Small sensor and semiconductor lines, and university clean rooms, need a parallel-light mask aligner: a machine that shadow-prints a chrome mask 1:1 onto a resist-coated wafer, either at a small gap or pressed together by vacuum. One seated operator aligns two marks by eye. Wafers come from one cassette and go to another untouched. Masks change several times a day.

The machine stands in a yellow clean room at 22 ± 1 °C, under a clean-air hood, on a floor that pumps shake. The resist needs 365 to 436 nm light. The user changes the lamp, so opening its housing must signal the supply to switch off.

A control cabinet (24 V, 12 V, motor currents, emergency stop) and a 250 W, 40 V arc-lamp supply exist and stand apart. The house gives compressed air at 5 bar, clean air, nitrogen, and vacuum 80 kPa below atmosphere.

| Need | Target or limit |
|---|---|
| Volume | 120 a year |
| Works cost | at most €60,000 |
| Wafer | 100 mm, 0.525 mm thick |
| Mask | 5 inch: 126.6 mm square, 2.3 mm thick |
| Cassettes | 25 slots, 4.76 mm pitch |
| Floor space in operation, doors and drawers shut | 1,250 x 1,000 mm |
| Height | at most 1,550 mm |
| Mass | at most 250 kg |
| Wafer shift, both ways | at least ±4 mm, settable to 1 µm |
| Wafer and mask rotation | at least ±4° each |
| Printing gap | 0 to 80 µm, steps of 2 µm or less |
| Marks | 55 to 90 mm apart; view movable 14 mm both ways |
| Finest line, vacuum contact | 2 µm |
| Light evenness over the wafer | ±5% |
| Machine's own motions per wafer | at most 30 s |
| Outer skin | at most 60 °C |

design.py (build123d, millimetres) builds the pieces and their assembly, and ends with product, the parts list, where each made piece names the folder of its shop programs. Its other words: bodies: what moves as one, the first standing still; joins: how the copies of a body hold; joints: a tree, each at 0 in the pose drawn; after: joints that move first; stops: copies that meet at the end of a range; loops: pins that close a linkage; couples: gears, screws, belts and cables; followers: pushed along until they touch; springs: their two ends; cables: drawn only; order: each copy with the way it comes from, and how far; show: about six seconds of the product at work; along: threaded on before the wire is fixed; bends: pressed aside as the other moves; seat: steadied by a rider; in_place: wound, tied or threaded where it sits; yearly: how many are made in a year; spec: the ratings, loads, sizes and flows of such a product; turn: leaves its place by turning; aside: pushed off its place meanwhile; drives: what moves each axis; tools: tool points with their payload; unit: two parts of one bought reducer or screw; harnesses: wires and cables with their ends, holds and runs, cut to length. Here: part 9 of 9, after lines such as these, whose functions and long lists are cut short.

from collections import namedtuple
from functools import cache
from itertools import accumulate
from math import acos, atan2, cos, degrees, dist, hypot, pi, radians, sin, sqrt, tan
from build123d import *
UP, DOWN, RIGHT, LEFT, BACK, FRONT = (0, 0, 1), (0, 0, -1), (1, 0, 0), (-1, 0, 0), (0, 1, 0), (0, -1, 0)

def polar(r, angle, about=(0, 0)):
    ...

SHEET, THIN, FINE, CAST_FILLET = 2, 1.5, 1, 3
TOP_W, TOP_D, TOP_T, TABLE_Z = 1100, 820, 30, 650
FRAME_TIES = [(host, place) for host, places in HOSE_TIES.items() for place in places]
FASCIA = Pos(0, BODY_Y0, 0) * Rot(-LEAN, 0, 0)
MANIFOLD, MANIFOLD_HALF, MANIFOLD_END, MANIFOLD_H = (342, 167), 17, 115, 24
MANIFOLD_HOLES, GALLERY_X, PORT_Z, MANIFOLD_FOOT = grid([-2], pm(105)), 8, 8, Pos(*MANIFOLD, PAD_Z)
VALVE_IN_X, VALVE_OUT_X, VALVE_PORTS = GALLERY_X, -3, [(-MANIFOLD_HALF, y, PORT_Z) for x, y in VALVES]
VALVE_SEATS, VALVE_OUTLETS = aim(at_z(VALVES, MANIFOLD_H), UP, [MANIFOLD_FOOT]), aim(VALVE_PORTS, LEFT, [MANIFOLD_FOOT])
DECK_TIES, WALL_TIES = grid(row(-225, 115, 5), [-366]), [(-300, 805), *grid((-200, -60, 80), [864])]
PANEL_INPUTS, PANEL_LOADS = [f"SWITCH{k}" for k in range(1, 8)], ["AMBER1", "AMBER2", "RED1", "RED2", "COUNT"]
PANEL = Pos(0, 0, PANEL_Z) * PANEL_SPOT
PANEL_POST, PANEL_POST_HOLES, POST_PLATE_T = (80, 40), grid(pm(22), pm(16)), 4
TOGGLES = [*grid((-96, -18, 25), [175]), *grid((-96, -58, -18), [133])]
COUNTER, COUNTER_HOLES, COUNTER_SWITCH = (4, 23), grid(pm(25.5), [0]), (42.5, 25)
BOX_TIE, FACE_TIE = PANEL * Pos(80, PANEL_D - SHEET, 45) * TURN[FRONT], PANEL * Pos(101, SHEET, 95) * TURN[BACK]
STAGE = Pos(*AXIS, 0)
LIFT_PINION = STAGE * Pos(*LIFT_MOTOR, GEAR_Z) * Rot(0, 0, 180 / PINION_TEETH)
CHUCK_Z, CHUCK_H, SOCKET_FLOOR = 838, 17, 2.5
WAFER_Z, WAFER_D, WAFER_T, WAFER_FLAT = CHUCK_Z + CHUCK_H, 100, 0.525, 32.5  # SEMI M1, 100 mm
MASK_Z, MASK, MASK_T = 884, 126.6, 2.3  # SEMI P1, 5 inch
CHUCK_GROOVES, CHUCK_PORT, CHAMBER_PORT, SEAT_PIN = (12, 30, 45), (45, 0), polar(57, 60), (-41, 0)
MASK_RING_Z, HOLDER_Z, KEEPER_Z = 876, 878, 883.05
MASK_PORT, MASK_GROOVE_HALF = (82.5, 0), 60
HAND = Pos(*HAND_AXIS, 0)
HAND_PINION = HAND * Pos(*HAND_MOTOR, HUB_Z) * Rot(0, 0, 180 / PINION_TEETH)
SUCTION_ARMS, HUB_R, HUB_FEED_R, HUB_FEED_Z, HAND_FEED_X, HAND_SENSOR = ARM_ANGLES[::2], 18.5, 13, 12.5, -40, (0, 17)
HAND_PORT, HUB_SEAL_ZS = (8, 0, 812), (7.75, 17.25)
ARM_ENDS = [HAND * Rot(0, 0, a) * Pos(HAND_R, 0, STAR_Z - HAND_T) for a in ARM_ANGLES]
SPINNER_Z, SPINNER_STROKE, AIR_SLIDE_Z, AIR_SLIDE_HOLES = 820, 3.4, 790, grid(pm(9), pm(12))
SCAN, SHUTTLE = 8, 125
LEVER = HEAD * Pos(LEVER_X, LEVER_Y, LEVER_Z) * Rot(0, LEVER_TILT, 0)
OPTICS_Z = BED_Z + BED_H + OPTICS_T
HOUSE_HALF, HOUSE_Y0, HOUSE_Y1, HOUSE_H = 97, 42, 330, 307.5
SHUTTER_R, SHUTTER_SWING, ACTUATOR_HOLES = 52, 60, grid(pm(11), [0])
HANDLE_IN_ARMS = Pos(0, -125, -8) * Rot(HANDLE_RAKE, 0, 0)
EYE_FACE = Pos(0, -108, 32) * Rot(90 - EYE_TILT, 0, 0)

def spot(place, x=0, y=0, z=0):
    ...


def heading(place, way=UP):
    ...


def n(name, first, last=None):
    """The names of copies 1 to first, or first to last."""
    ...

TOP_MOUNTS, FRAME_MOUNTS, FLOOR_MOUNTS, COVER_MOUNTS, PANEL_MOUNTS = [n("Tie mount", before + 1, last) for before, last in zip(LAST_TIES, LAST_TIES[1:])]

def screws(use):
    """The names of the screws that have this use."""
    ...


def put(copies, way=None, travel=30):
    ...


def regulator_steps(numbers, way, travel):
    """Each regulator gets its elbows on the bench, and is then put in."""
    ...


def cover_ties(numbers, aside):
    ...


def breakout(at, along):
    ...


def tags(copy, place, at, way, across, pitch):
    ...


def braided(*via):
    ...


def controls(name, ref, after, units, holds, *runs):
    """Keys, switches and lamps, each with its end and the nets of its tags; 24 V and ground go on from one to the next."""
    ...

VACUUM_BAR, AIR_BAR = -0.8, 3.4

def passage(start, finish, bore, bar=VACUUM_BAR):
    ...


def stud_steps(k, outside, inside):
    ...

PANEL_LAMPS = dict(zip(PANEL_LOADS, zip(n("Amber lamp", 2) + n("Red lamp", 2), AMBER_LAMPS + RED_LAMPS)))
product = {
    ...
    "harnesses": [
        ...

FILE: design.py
        controls("Panel", "J4", PANEL_MOUNTS[0],
                 {"counter": (tags("Counter-1", PANEL, (COUNTER[0], 50, COUNTER[1]), BACK, RIGHT, 10), ["+24V", "COUNT"]),
                  **{net.lower(): (tags(copy, PANEL, (x, 16, z), BACK, RIGHT, 7), ["+24V", net]) for net, (copy, (x, z)) in PANEL_LAMPS.items()},
                  **{f"switch{k}": (tags(f"Panel switch-{k}", PANEL, (x, 17, z), BACK, RIGHT, 4.7), [PANEL_INPUTS[k - 1], "GND"]) for k, (x, z) in enumerate([COUNTER_SWITCH, *TOGGLES], 1)}},
                 {**cover_ties(range(1, 10), 6), "box": {"tie": PANEL_MOUNTS[0], "at": spot(BOX_TIE, z=9), "along": UP}, "face": {"tie": PANEL_MOUNTS[1], "at": spot(FACE_TIE, z=9), "along": UP},
                  **{f"y{k}": breakout(spot(PANEL, x, 42, 154), heading(PANEL, LEFT)) for k, x in enumerate((45, -35), 1)}},
                 braided("board", 110, [292, -356, 782], [268, -370, 815], "c1", 116, "c2", 116, "c3", 116, "c4", 116, "c5", 135, [-286, -358, 810], "c6", 135, [-288, -255, 815], [-287, -236, 842],
                         "c7", 141, "c8", 141, "c9", 215, [-280, 122, 864], [-258, 140, 885], spot(PANEL, *PANEL_POST), "box", 130, spot(PANEL, 60, 50, 85), spot(PANEL, 90, 25, 62), "face"),
                 ["box", 135, spot(PANEL, 55, 62, 66), spot(PANEL, 20, 66, 45), "counter"], ["box", 150, spot(PANEL, 50, 55, 70), "switch1"],
                 *[["face", length, spot(PANEL, x, 36, z - 8), net.lower()] for (net, (_, (x, z))), length in zip(PANEL_LAMPS.items(), (115, 105, 90, 70))],
                 ["face", 110, spot(PANEL, 85, 42, 140), "y1", 81, "y2"],
                 *[[y, length, f"switch{k}"] for k, y, length in ((4, "y1", 45), (3, "y1", 85), (7, "y1", 85), (6, "y2", 45), (2, "y2", 80), (5, "y2", 80))]),
    ],
    "order": [
        # Table
        put("Rear rail-1"),
        put(["Leg-2", "Leg-4"], BACK, 90),
        put(n("Side rail", 2), FRONT),
        put(["Leg-1", "Leg-3"], FRONT),
        put(n("Frame post", 2), UP),
        put(n("Upper side rail", 2), UP, 170),
        put("Upper rear rail-1", BACK, 90),
        put(n("Mount pad", 4), UP),
        put(n("Leg cap", 4), UP),
        put(n("Foot plate", 4), DOWN),
        put(n("Caster pad", 4), DOWN),
        put("Bar rack-1", DOWN),
        put("Drawer hanger-1", LEFT),
        put("Drawer header-1", UP),
        put("Header cap-1", LEFT),
        put(n("Regulator bracket", 2), FRONT),
        put("Side panel-1", LEFT),
        put("Side panel-2", RIGHT),
        put("Rear panel-1", BACK),
        put(n("Buffer", 16), DOWN),
        put(n("Sole plate", 4), DOWN),
        put(screws("sole"), DOWN, 22),
        put(n("Foot nut", 4), DOWN),
        put(n("Levelling foot", 4), DOWN, 60),
        put(["Caster-1", "Caster wheel-1"], DOWN),
        put(["Caster-2", "Caster wheel-2"], DOWN),
        put(["Caster-3", "Caster wheel-3"], DOWN),
        put(["Caster-4", "Caster wheel-4"], DOWN),
        put(screws("caster"), DOWN, 18),
        {"group": "drawer", "steps": [
            put("Drawer box-1"),
            put("Drawer side-1", RIGHT),
            put("Drawer back-1", BACK),
            put("Drawer front-1", FRONT),
            put("Drawer pull-1", FRONT),
            put(["Slide channel-1", "Slide runner-1"], LEFT),
            put(["Slide channel-2", "Slide runner-2"], RIGHT),
            {"put": screws("runner")[:2], "path": [[20, 0, 0], [0, 0, 50]]},
            {"put": screws("runner")[2:], "path": [[-20, 0, 0], [0, 0, 50]]},
        ]},
        put("@drawer", FRONT, 400),
        put(screws("channel")[:2], LEFT, 8),
        put(screws("channel")[2:], RIGHT, 8),
        put("Rating plate-1", LEFT),
        put(n("Air mount", 4), UP, 120),
        put(screws("air mount"), UP, 14),
        put(["Mount fitting-1", "Mount fitting-3"], BACK, 10),
        put(["Mount fitting-2", "Mount fitting-4"], FRONT, 10),
        put(n("Supply inlet", 3), FRONT),
        put("Table inlet-1", FRONT),
        put(n("Inlet nut", 4), BACK),
        put(n("Tee", 3), FRONT),
        put(screws("tee"), FRONT, 18),
        put(n("Tee nut", 3), BACK),
        *[{"put": [mount], "path": [[25 * a for a in heading(place)], [-place.position.X / 4, 0, 0]]} for mount, (host, place) in zip(FRAME_MOUNTS, FRAME_TIES)],
        *regulator_steps((4, 5), UP, 60),
        put(n("Regulator nut", 4, 5), DOWN, 40),
        put(n("Carrying bar", 4), UP),
        put(n("Stop pad", 4), UP),
        {"group": "table top", "steps": [
            put("Table top-1"),
            put("Left bearer-1", DOWN),
            put("Right bearer-1", DOWN),
            put(n("Top screw", 8), DOWN, 32),
        ]},
        put("@table top", UP),
        put("Tie mount-1", LEFT),
        put(TOP_MOUNTS, DOWN),
        # Base
        {"group": "base", "steps": [
            put("Base-1"),
            put(n("Body foot", 4), DOWN),
            put(FLOOR_MOUNTS, UP),
            put(["Control gland-1", "Lamp gland-1"], UP),
            put(n("Lock washer", 3), UP),
            put(n("Earth screw", 3), UP),
            put(n("Wall union", 3), LEFT),
            put(n("Mask post", 2), UP),
            put("Hand post-1", UP),
            put(screws("post"), DOWN, 27),
        ]},
        put("@base", UP, 40),
        # Alignment stage
        put("X stop pin-1", UP),
        put(["X fixed way-1", "X moving way-1"], UP),
        put(["X fixed way-2", "X moving way-2"], UP),
        put(screws("x way"), UP, 12),
        put(n("Way gib", 2), UP),
        put(screws("x gib"), UP, 12),
        put(screws("x preload")[:3], BACK, 10),
        put(screws("x preload")[3:], FRONT, 10),
        put("X table-1", UP),
        put(screws("x table"), UP, 14),
        put("Y stop pin-1", UP),
        put(["Y fixed way-1", "Y moving way-1"], UP),
        put(["Y fixed way-2", "Y moving way-2"], UP),
        put(screws("y way"), UP, 12),
        put(n("Way gib", 3, 4), UP),
        put(screws("y gib"), UP, 12),
        put(screws("y preload")[:3], LEFT, 10),
        put(screws("y preload")[3:], RIGHT, 10),
        put("Y table-1", UP),
        put(screws("y table"), UP, 14),
        put(["Theta outer ring-1", "Theta inner ring-1"], UP),
        put(screws("theta ring"), UP, 22),
        {"group": "lift", "steps": [
            put("Lift housing-1"),
            put(["Screw bearing inner ring-1", "Screw bearing outer ring-1"], DOWN),
            put(["Screw bearing inner ring-2", "Screw bearing outer ring-2"], DOWN),
            put(["Screw bearing inner ring-3", "Screw bearing outer ring-3"], UP),
            put(["Screw bearing inner ring-4", "Screw bearing outer ring-4"], UP),
            put("Feed screw-1", UP, 60),
            put("Preload nut-1", DOWN),
            put(["Lift motor-1", "Lift motor shaft-1"], DOWN, 50),
            put(screws("lift motor"), UP, 10),
            put(n("Lift post", 2), UP),
            put("Home sensor-1", UP),
            put("Sensor nut-1", UP),
        ]},
        put("@lift", UP, 40),
        put(screws("housing"), UP, 27),
        put("Lift gear-1", UP, 90),
        put(screws("gear set"), RIGHT, 6),
        put("Pinion-1", UP),
        put(screws("pinion set")[:1], heading(LIFT_PINION, RIGHT), 6),
        {"group": "lift block", "steps": [
            put("Lift block-1"),
            put(n("Lift bush", 2), DOWN, 40),
            put("Lift nut-1", DOWN),
            put(screws("lift nut"), DOWN, 12),
            put("Hose elbow-3", RIGHT),
        ]},
        put("@lift block", UP, 80),
        put("O-ring-1", UP),
        put("Socket-1", UP),
        put(screws("socket"), UP, 14),
        put("Seat pin-1", UP),
        {"group": "chuck", "steps": [
            put("Chuck-1"),
            put("Chamber seal-1", UP),
            put("Seat-1", DOWN),
            put(screws("seat"), DOWN, 18),
            put(n("Hose elbow", 2), DOWN),
        ]},
        put("@chuck", UP, 40),
        put("Wafer-1", UP),
        {"group": "theta drive", "steps": [
            put("Theta bracket-1"),
            put(["Theta actuator-1", "Theta rod-1"], BACK, 40),
            put(screws("theta actuator"), FRONT, 12),
            put("Sensor nut-2", LEFT),
            put("Home sensor-2", FRONT),
        ]},
        put("@theta drive", RIGHT, 26),
        put(screws("theta bracket"), UP, 18),
        put("Theta spring-1", RIGHT),
        put("Grip arm-1", UP),
        put(screws("grip arm"), UP, 18),
        put("Grip cup-1", UP),
        put("Grip stand-1", UP, 80),
        put(screws("grip stand"), UP, 22),
        put(["Fine race-1", "Fine ball-1"], UP),
        put("Fine sleeve-1", UP),
        put("Fine stick-1", LEFT, 14),
        put(["Grip race-1", "Grip ball-1"], UP),
        put("Grip stem-1", UP, 40),
        # Feeder
        {"group": "send elevator", "steps": [
            put("Mast foot-1"),
            put(["Elevator motor-1", "Elevator screw-1"], DOWN, 220),
            put(screws("elevator motor")[:4], UP, 12),
            put("Home sensor-4", UP),
            put("Sensor nut-4", DOWN, 40),
            put(n("Mast rod", 2), UP),
            {"group": "send platform", "steps": [
                put("Elevator carriage-1"),
                put(n("Elevator bush", 2), UP),
                put("Elevator nut-1", UP),
                put(screws("elevator nut")[:2], UP, 12),
                put("Platform-1", DOWN),
                put(screws("platform")[:4], DOWN, 14),
                put(n("Cassette pin", 4), UP),
            ]},
            put("@send platform", UP, 170),
            put("Mast cap-1", UP),
            put(screws("mast cap")[:2], UP, 14),
        ]},
        put("@send elevator", UP, 60),
        {"group": "receive elevator", "steps": [
            put("Mast foot-2"),
            put(["Elevator motor-2", "Elevator screw-2"], DOWN, 220),
            put(screws("elevator motor")[4:], UP, 12),
            put("Home sensor-5", UP),
            put("Sensor nut-5", DOWN, 40),
            put(n("Mast rod", 3, 4), UP),
            {"group": "receive platform", "steps": [
                put("Elevator carriage-2"),
                put(n("Elevator bush", 3, 4), UP),
                put("Elevator nut-2", UP),
                put(screws("elevator nut")[2:], UP, 12),
                put("Platform-2", DOWN),
                put(screws("platform")[4:], DOWN, 14),
                put(n("Cassette pin", 5, 8), UP),
            ]},
            put("@receive platform", UP, 170),
            put("Mast cap-2", UP),
            put(screws("mast cap")[2:], UP, 14),
        ]},
        put("@receive elevator", UP, 60),
        put(screws("mast foot"), UP, 22),
        put(n("Track post", 4), UP),
        put(screws("track foot"), UP, 22),
        put(["Spinner slide-1", "Spinner slide table-1"], FRONT),
        put(screws("spinner slide"), BACK, 22),
        put("Actuator fitting-1", RIGHT, 12),
        put("Spinner bracket-1", FRONT),
        put(screws("spinner bracket"), FRONT, 10),
        put(["Spinner motor-1", "Spinner shaft-1"], DOWN),
        put(screws("spinner motor"), UP, 10),
        put("Spinner pad-1", UP),
        put("Hose elbow-5", DOWN, 10),
        {"group": "send track", "steps": [
            put("Send track-1"),
            put(["Axle bearing inner ring-1", "Axle bearing outer ring-1"], LEFT, 20),
            put(["Axle bearing inner ring-2", "Axle bearing outer ring-2"], RIGHT, 20),
            put("Axle-1", RIGHT, 60),
            put("Pulley-1", RIGHT),
            put("Drive pulley-1", LEFT),
            put(["Axle bearing inner ring-3", "Axle bearing outer ring-3"], LEFT, 20),
            put(["Axle bearing inner ring-4", "Axle bearing outer ring-4"], RIGHT, 20),
            put("Axle-2", RIGHT, 60),
            put("Pulley-2", RIGHT),
            put("Pulley-3", LEFT),
            {"put": n("Send belt", 2), "in_place": "wound"},
            {"group": "send motor", "steps": [
                put("Belt motor bracket-1"),
                put(["Belt motor-1", "Belt motor shaft-1"], LEFT, 20),
                put(screws("belt motor")[:2], RIGHT, 8),
            ]},
            put("@send motor", LEFT, 12),
            put(screws("belt bracket")[:2], DOWN, 16),
            put(n("Wafer stop", 2), UP),
            put(["Edge sensor-1", "Wafer sensor-1"], DOWN),
            put(screws("pulley set")[:1], UP, 8),
        ]},
        put("@send track", UP, 40),
        {"group": "receive track", "steps": [
            put("Receive track-1"),
            put(["Axle bearing inner ring-5", "Axle bearing outer ring-5"], LEFT, 20),
            put(["Axle bearing inner ring-6", "Axle bearing outer ring-6"], RIGHT, 20),
            put("Axle-3", RIGHT, 60),
            put("Pulley-4", RIGHT),
            put("Drive pulley-2", LEFT),
            put(["Axle bearing inner ring-7", "Axle bearing outer ring-7"], LEFT, 20),
            put(["Axle bearing inner ring-8", "Axle bearing outer ring-8"], RIGHT, 20),
            put("Axle-4", RIGHT, 60),
            put("Pulley-5", RIGHT),
            put("Pulley-6", LEFT),
            {"put": n("Receive belt", 2), "in_place": "wound"},
            {"group": "receive motor", "steps": [
                put("Belt motor bracket-2"),
                put(["Belt motor-2", "Belt motor shaft-2"], LEFT, 20),
                put(screws("belt motor")[2:], RIGHT, 8),
            ]},
            put("@receive motor", LEFT, 12),
            put(screws("belt bracket")[2:], DOWN, 16),
            put("Wafer sensor-2", DOWN),
            put(screws("pulley set")[1:], UP, 8),
        ]},
        put("@receive track", UP, 40),
        put(screws("track"), UP, 18),
        {"group": "hand drive", "steps": [
            put("Hand shelf-1"),
            put(["Hand motor-1", "Hand motor shaft-1"], DOWN, 40),
            put(screws("hand motor"), UP, 14),
            put("Pinion-2", UP),
            put(screws("pinion set")[1:], heading(HAND_PINION, RIGHT), 6),
            put("Home sensor-3", DOWN),
            put("Sensor nut-3", DOWN, 40),
        ]},
        put("@hand drive", UP, 80),
        put(screws("shelf set"), RIGHT, 10),
        put("Hose elbow-4", RIGHT, 10),
        {"group": "hand", "steps": [
            put("Hand hub-1"),
            put("O-ring-2", DOWN),
            put("O-ring-3", UP),
            *[put(plug, (*polar(1, a), 0), 12) for plug, a in zip(screws("hub plug"), SUCTION_ARMS)],
            put(["Hand bearing inner ring-1", "Hand bearing outer ring-1"], DOWN),
            put(["Hand bearing inner ring-2", "Hand bearing outer ring-2"], UP),
            put("Hand star-1", UP),
            put(screws("star"), UP, 10),
            put(n("Channel cover", 2), UP),
            put(n("Wafer hand", 2), DOWN),
            put("Calibrator-1", DOWN),
            put(n("Calibrator pad", 4), UP),
            put(n("Shoulder screw", 3), UP, 8),
            put(screws("hand"), UP, 7),
        ]},
        put("@hand", UP, 40),
        put("Hand spacer-1", UP),
        # Column, valves and board
        {"group": "column", "steps": [
            put("Column-1"),
            put(["Column bearing inner ring-1", "Column bearing outer ring-1"], DOWN, 110),
            put(["Column bearing inner ring-2", "Column bearing outer ring-2"], UP, 110),
            put("Spindle-1", UP, 160),
            put("Spindle nut-1", DOWN, 100),
        ]},
        put("@column", UP, 220),
        put(screws("column"), UP, 27),
        {"group": "manifold", "steps": [
            put("Manifold-1"),
            put(["Vacuum fitting-1", "Vacuum switch-1"], FRONT),
            put("Supply elbow-1", BACK),
            put(n("Valve fitting", 10), LEFT),
            put("Valve fitting-11", UP),
        ]},
        put("@manifold", UP),
        put(screws("manifold"), UP, 27),
        put("Riser-1", UP),
        {"put": screws("riser"), "path": [[0, 0, 40], [0, -65, 0], [0, 0, 200]]},
        put(n("Riser union", 3), UP),
        put(n("Inlet nut", 5, 7), DOWN, 12),
        put(["Signal outlet-1", "Lamp outlet-1"], UP),
        put(n("Outlet nut", 2), DOWN, 15),
        put("Lamp terminal-1", UP),
        put(screws("terminal"), UP, 18),
        put("Control plug-1", DOWN),
        put("Lamp plug-1", DOWN),
        put("Air coupler-1", DOWN),
        put(n("Valve", 10), UP),
        put(screws("valve"), UP, 22),
        put(n("Supply elbow", 2, 3), UP),
        put(n("Board spacer", 6), UP),
        put("Interface board-1", UP),
        put(screws("board"), UP, 8),
        # Cover, regulator box and instrument panel
        {"group": "cover", "steps": [
            put("Deck-1"),
            put("Left side-1", LEFT),
            put(n("Side hook", 4, 6), DOWN),
            put("Plinth-1", UP),
            put("Post plate-1", UP),
            put("Feeder hood-1", UP, 60),
            put("Hand guard-1", FRONT),
            put(screws("guard"), DOWN, 7),
            put([*COVER_MOUNTS[:len(DECK_TIES)], "Lock washer-4"], DOWN),
            put("Earth screw-4", DOWN),
            put(COVER_MOUNTS[len(DECK_TIES):], RIGHT),
            put(n("Display standoff", 4), heading(FASCIA, FRONT)),
            put("Display window-1", FRONT),
            put("Display board-1", BACK),
            put(screws("display"), heading(FASCIA, BACK), 8),
            put("Start key-1", UP),
            put(n("Deck key", 4), UP),
            put(n("Feeder key", 4), UP),
            {"group": "mode box", "steps": [
                put("Mode box-1"),
                {"put": ["Mode switch-1"], "path": [[0, 17.5, 0], [0, 0, -20]]},
                put("Switch nut-1", FRONT),
            ]},
            put("@mode box", UP),
            put(screws("mode box"), DOWN, 10),
            put("Panel post-1", UP),
            put(screws("panel post"), DOWN, 12),
            put(n("Box spacer", 4), LEFT),
            {"group": "regulator box", "steps": [
                put("Regulator box-1"),
                put("Regulator box rear-1", BACK),
                put("Tee-4", DOWN, 80),
                put(screws("box tee"), FRONT, 18),
                put("Tee nut-4", BACK),
                put("Regulator box end-1", LEFT),
                put("Regulator box back-1", RIGHT),
                *regulator_steps((1, 2, 3), DOWN, 230),
                put(n("Regulator nut", 3), UP, 40),
            ]},
            put("@regulator box", LEFT),
            {"put": screws("box"), "path": [[40, 0, 0], [0, 0, -200]]},
            put("Panel box-1", UP),
            put(screws("panel box"), UP, 12),
            put(PANEL_MOUNTS[0], heading(PANEL, FRONT), 90),
            {"group": "counter strip", "steps": [
                put("Counter strip-1"),
                put("Panel switch-1", heading(PANEL, BACK)),
                put("Switch nut-2", heading(PANEL, FRONT)),
                put(["Counter-1", "Counter wheels-1"], heading(PANEL, FRONT), 70),
                put(screws("counter"), heading(PANEL, FRONT), 8),
            ]},
            put("@counter strip", heading(PANEL, FRONT), 60),
            {"group": "panel face", "steps": [
                put("Panel face-1"),
                put([*n("Panel switch", 2, 7), PANEL_MOUNTS[1]], heading(PANEL, BACK)),
                put(n("Switch nut", 3, 8), heading(PANEL, FRONT)),
                put(n("Amber lamp", 2) + n("Red lamp", 2), heading(PANEL, FRONT)),
            ]},
            put("@panel face", heading(PANEL, FRONT)),
            put(screws("face")[:3], heading(PANEL, LEFT), 8),
            put(screws("face")[3:], heading(PANEL, RIGHT), 8),
        ]},
        put("@cover", UP, 220),
        {"group": "service side", "steps": [put("Right side-1"), put(n("Side hook", 3), LEFT)]},
        {"put": ["@service side"], "path": [[0, 22, 0], [40, 0, 0]]},
        put(n("Cover catch", 2), LEFT),
        put(n("Cover catch", 3, 4), RIGHT),
        put(screws("catch")[:4], LEFT, 10),
        put(screws("catch")[4:], RIGHT, 10),
        put("Hatch-1", UP),
        put(screws("hatch"), UP, 7),
        put("Grip-1", UP),
        put("Fine knob-1", UP),
        put("Cassette-1", UP, 170),
        put("Cassette-2", UP, 170),
        # Mask plate
        {"group": "mask plate", "steps": [
            put("Mask plate-1"),
            put("Mask ring-1", UP),
            put(n("Ring keeper", 4), UP),
            put(screws("keeper"), UP, 12),
            put("Ring pin-1", DOWN),
            put("Spring pin-1", DOWN),
            put("Tangent block-1", DOWN),
            put(screws("tangent block"), DOWN, 18),
            put("Tangent screw-1", RIGHT, 100),
            put("Tangent clip-1", DOWN),
            put("Mask spring-1", DOWN),
            put("Mask fitting-1", DOWN),
        ]},
        put("@mask plate", UP, 40),
        put(screws("mask plate"), UP, 27),
        {"group": "mask holder", "steps": [put("Mask holder-1"), put(screws("holder plug"), RIGHT, 6)]},
        put("@mask holder", UP),
        put(screws("holder"), UP, 14),
        put("Mask-1", UP),
        # Scan stage and shuttle
        {"group": "swing table", "steps": [
            put("Swing table-1"),
            put("Fulcrum post-1", UP),
            put(screws("fulcrum post"), DOWN, 18),
            put("Swing stop pin-1", UP),
            put("Scan X stop pin-1", UP),
        ]},
        put("@swing table", UP),
        put(screws("spindle"), UP, 18),
        *[put([f"Swing detent-{k}", f"Detent nose-{k}"], UP) for k in (1, 2)],
        put(["Scan X fixed way-1", "Scan X moving way-1"], UP),
        put(["Scan X fixed way-2", "Scan X moving way-2"], UP),
        put(screws("scan x way"), UP, 12),
        put("Scan X plate-1", UP),
        put(screws("scan x table"), UP, 14),
        put("Scan Y stop pin-1", UP),
        put(["Scan Y fixed way-1", "Scan Y moving way-1"], UP),
        put(["Scan Y fixed way-2", "Scan Y moving way-2"], UP),
        put(screws("scan y way"), UP, 12),
        {"group": "scan plate", "steps": [
            put("Scan Y plate-1"),
            put("Scan post-1", UP),
            put(screws("scan post"), DOWN, 22),
            put(["Lever race-1", "Lever ball-1"], UP),
            put("Scan stem-1", heading(LEVER, DOWN), 70),
            put("Scan handle-1", heading(LEVER, DOWN)),
        ]},
        put("@scan plate", UP),
        put(screws("scan y table"), UP, 14),
        put("Fulcrum arm-1", UP),
        put(screws("fulcrum arm"), UP, 18),
        put(["Shuttle rail-1", *n("Rail block", 2)], UP),
        put(["Shuttle rail-2", *n("Rail block", 3, 4)], UP),
        put([s for k, s in enumerate(screws("rail")) if k % 7 not in (3, 6)], UP),
        {**put([s for k, s in enumerate(screws("rail")) if k % 7 in (3, 6)], UP), "aside": {copy: [0, -40, 0] for copy in n("Rail block", 4)}},
        # Head bed and microscope
        {"group": "head", "steps": [
            put("Head bed-1"),
            put("Shuttle dog-1", DOWN),
            put("Left arm-1", FRONT),
            put("Right arm-1", FRONT),
            put(screws("arm"), BACK, 27),
            put("Collimator cell-1", UP, 120),
            put(screws("cell"), DOWN, 18),
            put("Collimator lens-1", UP, 120),
            put("Collimator ring-1", UP, 120),
            put(screws("cell ring"), UP, 10),
            put(n("Focus bush", 2), DOWN, 70),
            put("Swing handle-1", heading(HANDLE_IN_ARMS, FRONT), 40),
            put(screws("handle set"), heading(HANDLE_IN_ARMS, DOWN), 25),
            {"group": "microscope", "steps": [
                put("Scope housing-1"),
                {"group": "left carrier", "steps": [
                    put("Objective carrier-1"),
                    put("Beam splitter-1", UP),
                    put("Light prism-1", UP),
                ]},
                put("@left carrier", UP, 80),
                {"group": "right carrier", "steps": [
                    put("Objective carrier-2"),
                    put("Beam splitter-2", UP),
                    put("Light cube-1", UP),
                ]},
                put("@right carrier", UP, 80),
                put(n("Guide rod", 2), RIGHT, 270),
                put("Objective-1", DOWN, 45),
                put("Spacing screw-1", LEFT, 130),
                put("Left barrel-1", LEFT, 100),
                put("Spacing stop-1", LEFT, 90),
                put("Lock pin-1", DOWN),
                put("Spacing dial-1", LEFT, 40),
                put("Spacing knob-1", LEFT),
                put(screws("knob set")[:1], DOWN, 25),
                put("Objective-2", DOWN, 45),
                put("Spacing screw-2", RIGHT, 130),
                put("Right barrel-1", RIGHT, 100),
                put("Spacing stop-2", RIGHT, 90),
                put("Lock screw-1", DOWN),
                put("Spacing dial-2", RIGHT, 40),
                put("Spacing knob-2", RIGHT),
                put(screws("knob set")[1:], DOWN, 25),
                {"group": "scope lid", "steps": [
                    put("Scope lid-1"),
                    put("Prism mount-1", DOWN),
                    put(screws("prism mount"), UP, 14),
                    put("Joining prism-1", FRONT),
                    put("Focus nut-1", UP),
                    put("Focus bridge-1", UP),
                    put(n("Focus post", 2), UP),
                    put("Neck-1", UP),
                    put(screws("bridge"), DOWN, 27),
                    put("Clamp screw-1", RIGHT),
                ]},
                put("@scope lid", UP, 60),
                put(screws("lid"), UP, 14),
            ]},
            put("@microscope", DOWN, 120),
            put(screws("focus stop"), UP, 14),
            put("Focus collar-1", RIGHT, 50),
            put("Focus screw-1", UP, 100),
            put(screws("collar set"), RIGHT, 6),
            {"group": "binocular", "steps": [
                put("Binocular body-1"),
                put("Dovetail-1", DOWN),
                put(screws("dovetail"), DOWN, 14),
                put("Binocular prisms-1", UP, 60),
                put("Binocular lid-1", UP),
                put(screws("binocular"), UP, 10),
                put("Photo tube-1", UP),
                put(n("Eyepiece tube", 2), heading(EYE_FACE)),
                put("Bridge cover-1", heading(EYE_FACE)),
                put(screws("bridge cover"), heading(EYE_FACE), 60),
                put(n("Eyepiece", 2), heading(EYE_FACE)),
            ]},
            put("@binocular", UP, 60),
        ]},
        put("@head", UP, 40),
        put(screws("block"), UP, 14),
        {"group": "shuttle cylinder", "steps": [
            put(["Shuttle cylinder-1", "Shuttle rod-1"]),
            put("Rod nut-1", FRONT),
        ]},
        put("@shuttle cylinder", BACK),
        put(screws("cylinder"), UP, 14),
        put(n("Throttle", 2), UP),
        # Illuminator
        {"group": "illuminator", "steps": [
            put("Optics plate-1"),
            put("Shutter union-1", DOWN),
            put("Heat sink-1", UP),
            put(screws("sink"), UP, 12),
            put(["Mirror cheek-1", "Lamp cheek-1"], UP),
            put("Turning mirror-1", RIGHT),
            put("Cold mirror-1", RIGHT),
            put(["Mirror cheek-2", "Lamp cheek-2"], RIGHT),
            put(screws("cheek"), DOWN, 12),
            {"group": "integrator", "steps": [
                put("Integrator stand-1"),
                put("Integrator barrel-1", BACK, 60),
                put(screws("barrel set"), RIGHT, 25),
                put("Flys-eye lens-1", FRONT, 60),
                put("Condenser lens-1", FRONT),
                put(["Shutter actuator-1", "Shutter shaft-1"], FRONT, 40),
                put(screws("actuator"), BACK, 18),
                put("Actuator fitting-2", RIGHT, 12),
                {"group": "shutter", "steps": [
                    put("Shutter hub-1"),
                    put("Shutter blade-1", BACK),
                ]},
                put("@shutter", BACK, 20),
                put(screws("shutter set"), RIGHT, 7),
            ]},
            put("@integrator", UP),
            put(screws("stand"), DOWN, 14),
            put("Light sensor-1", UP),
            put(screws("sensor"), UP, 12),
            {"group": "lamp shelf", "steps": [
                put("Lamp shelf-1"),
                put(n("Lamp post", 2), UP),
                put(screws("lamp post"), DOWN, 14),
            ]},
            put("@lamp shelf", UP),
            put(screws("lamp shelf"), UP, 14),
            put("Reflector-1", UP, 130),
            put(screws("reflector"), UP, 10),
            put("Lamp bridge-1", UP),
            put(screws("lamp bridge"), UP, 14),
            {"group": "lamp", "steps": [
                put("Lamp slide-1"),
                put("Lamp sleeve-1", UP),
                put(screws("sleeve set"), LEFT, 6),
                put("Lamp socket-1", UP),
                put(screws("lamp socket"), UP, 14),
                put("Mercury lamp-1", DOWN),
                put("Lug nut-1", DOWN),
            ]},
            put("@lamp", UP, 150),
            put(n("Clamp screw", 2, 3), UP, 32),
            put("Thermal cut-out-1", UP),
        ]},
        put("@illuminator", UP),
        put(screws("optics"), UP, 20),
        {"group": "lamphouse", "steps": [
            put("Lamphouse front-1"),
            put("Lamphouse rear-1", BACK),
            put(n("Baffle", 2), UP, 100),
            put("Lamphouse roof-1", UP),
            put("Lamp door-1", LEFT),
            put(["Hinge leaf-1", "Hinge flap-1"], LEFT),
            *stud_steps(6, BACK, FRONT),
            *stud_steps(7, LEFT, RIGHT),
            put(["Latch body-1", "Latch wing-1"], LEFT),
            put("Latch nut-1", RIGHT),
            put("Latch cam-1", RIGHT),
            put(screws("cam"), RIGHT, 10),
            put(["Door interlock-1", "Interlock leaf-1"], RIGHT),
            put(screws("interlock"), LEFT, 8),
            put("Fan-1", RIGHT),
            put(screws("fan"), LEFT, 10),
            put(n("Grommet", 2), RIGHT),
            put(n("Guide clip", 2, 3), BACK),
            {"group": "starter box", "steps": [
                put("Starter floor-1"),
                put("Starter box-1", UP),
                put("Starter roof-1", UP),
                put(n("Starter cleat", 2), LEFT),
                put("Igniter-1", LEFT, 90),
                put(screws("igniter"), DOWN, 10),
                put("Viewing lamp-1", DOWN),
                put(screws("viewing lamp"), UP, 10),
                put(["Signal gland-1", "Head gland-1", "Lock washer-5"], DOWN),
                put("Earth screw-5", DOWN),
                put([*n("Gland nut", 2), "Lug nut-2"], UP, 12),
                put("Lug nut-3", UP, 12),
            ]},
            put("@starter box", RIGHT, 40),
            put(n("Lock washer", 8, 9), LEFT, 8),  # their teeth earth the lamphouse to the starter box
            put(screws("starter"), LEFT, 8),
        ]},
        put("@lamphouse", UP, 320),
        put(screws("lamphouse")[:2], LEFT, 10),
        put(screws("lamphouse")[2:], RIGHT, 10),
        {"group": "hood", "steps": [
            put("Hood-1"),
            put("Hood side-1", LEFT),
            put("Hood side-2", RIGHT),
        ]},
        put("@hood", UP, 170),
        put(screws("hood")[:2], LEFT, 10),
        put(screws("hood")[2:], RIGHT, 10),
        put("Guide clip-1", FRONT),
        put("Light port-1", RIGHT),
        # Accessory case and wafer dish
        put(["Case tray-1", "Case lid-1", "Case handle-1", *n("Case foot", 4), *n("Case corner", 8), *n("Case brace", 8), *n("Case latch", 4), *n("Case keeper", 4)], FRONT, 300),
        put("Wafer dish-1", UP),
    ],
    "show": [
        {"move": {"send elevator": 110, "receive elevator": 110, "swing": 40}, "seconds": 1.2},
        {"move": {"hand": 60, "send belts": 720, "receive belts": -720}, "seconds": 0.6},
        {"move": {"hand": 0, "spinner lift": SPINNER_STROKE, "spinner": 360}, "seconds": 0.5},
        {"move": {"lift": 28, "spinner lift": 0}, "seconds": 0.7},
        {"move": {"swing": 0}, "seconds": 0.8},
        {"move": {"scan x": SCAN, "wafer x": 2, "wafer y": -2, "theta drive": 2}, "seconds": 0.7},
        {"move": {"shuttle": SHUTTLE}, "seconds": 1},
        {"move": {"shutter": SHUTTER_SWING}, "seconds": 0.2},
        {"light": True, "seconds": 0.5},
        {"move": {"shutter": 0}, "seconds": 0.2},
        {"move": {"shuttle": 0, "lift": 0}, "seconds": 1},
    ],
    "spec": {
        "size": [TOP_W, TOP_D, OPTICS_Z + HOUSE_H + THIN],
        "grams": 210000,
        "wafer": WAFER_D,
        "watts": 250,
        "flows": [
            passage(spot(STAGE, *CHUCK_PORT, CHUCK_Z + 6), spot(STAGE, *CHUCK_PORT, WAFER_Z - 1), 1.2),
            passage(spot(STAGE, *MASK_PORT, MASK_RING_Z), spot(STAGE, MASK_GROOVE_HALF, 0, MASK_Z - 1.5), 1.2),
            *[passage(spot(HAND, 0, 0, HAND_PORT[2]), spot(arm, HAND_FEED_X, 0, 1), 1.2) for arm in ARM_ENDS[::2]],
            passage(spot(MANIFOLD_FOOT, GALLERY_X, 8 - MANIFOLD_END, PORT_Z), spot(VALVE_SEATS[5], VALVE_IN_X, 0, -1), 1.8),
            passage(spot(MANIFOLD_FOOT, GALLERY_X, MANIFOLD_END - 8, PORT_Z), spot(VALVE_SEATS[6], VALVE_IN_X, 0, -1), 1.8, AIR_BAR),
        ],
        "mates": [["Chuck-1", "wafer chuck 100"], ["Mask holder-1", "mask nest 126.6"], ["Cassette-1", "wafer slots 100"]],
    },
}
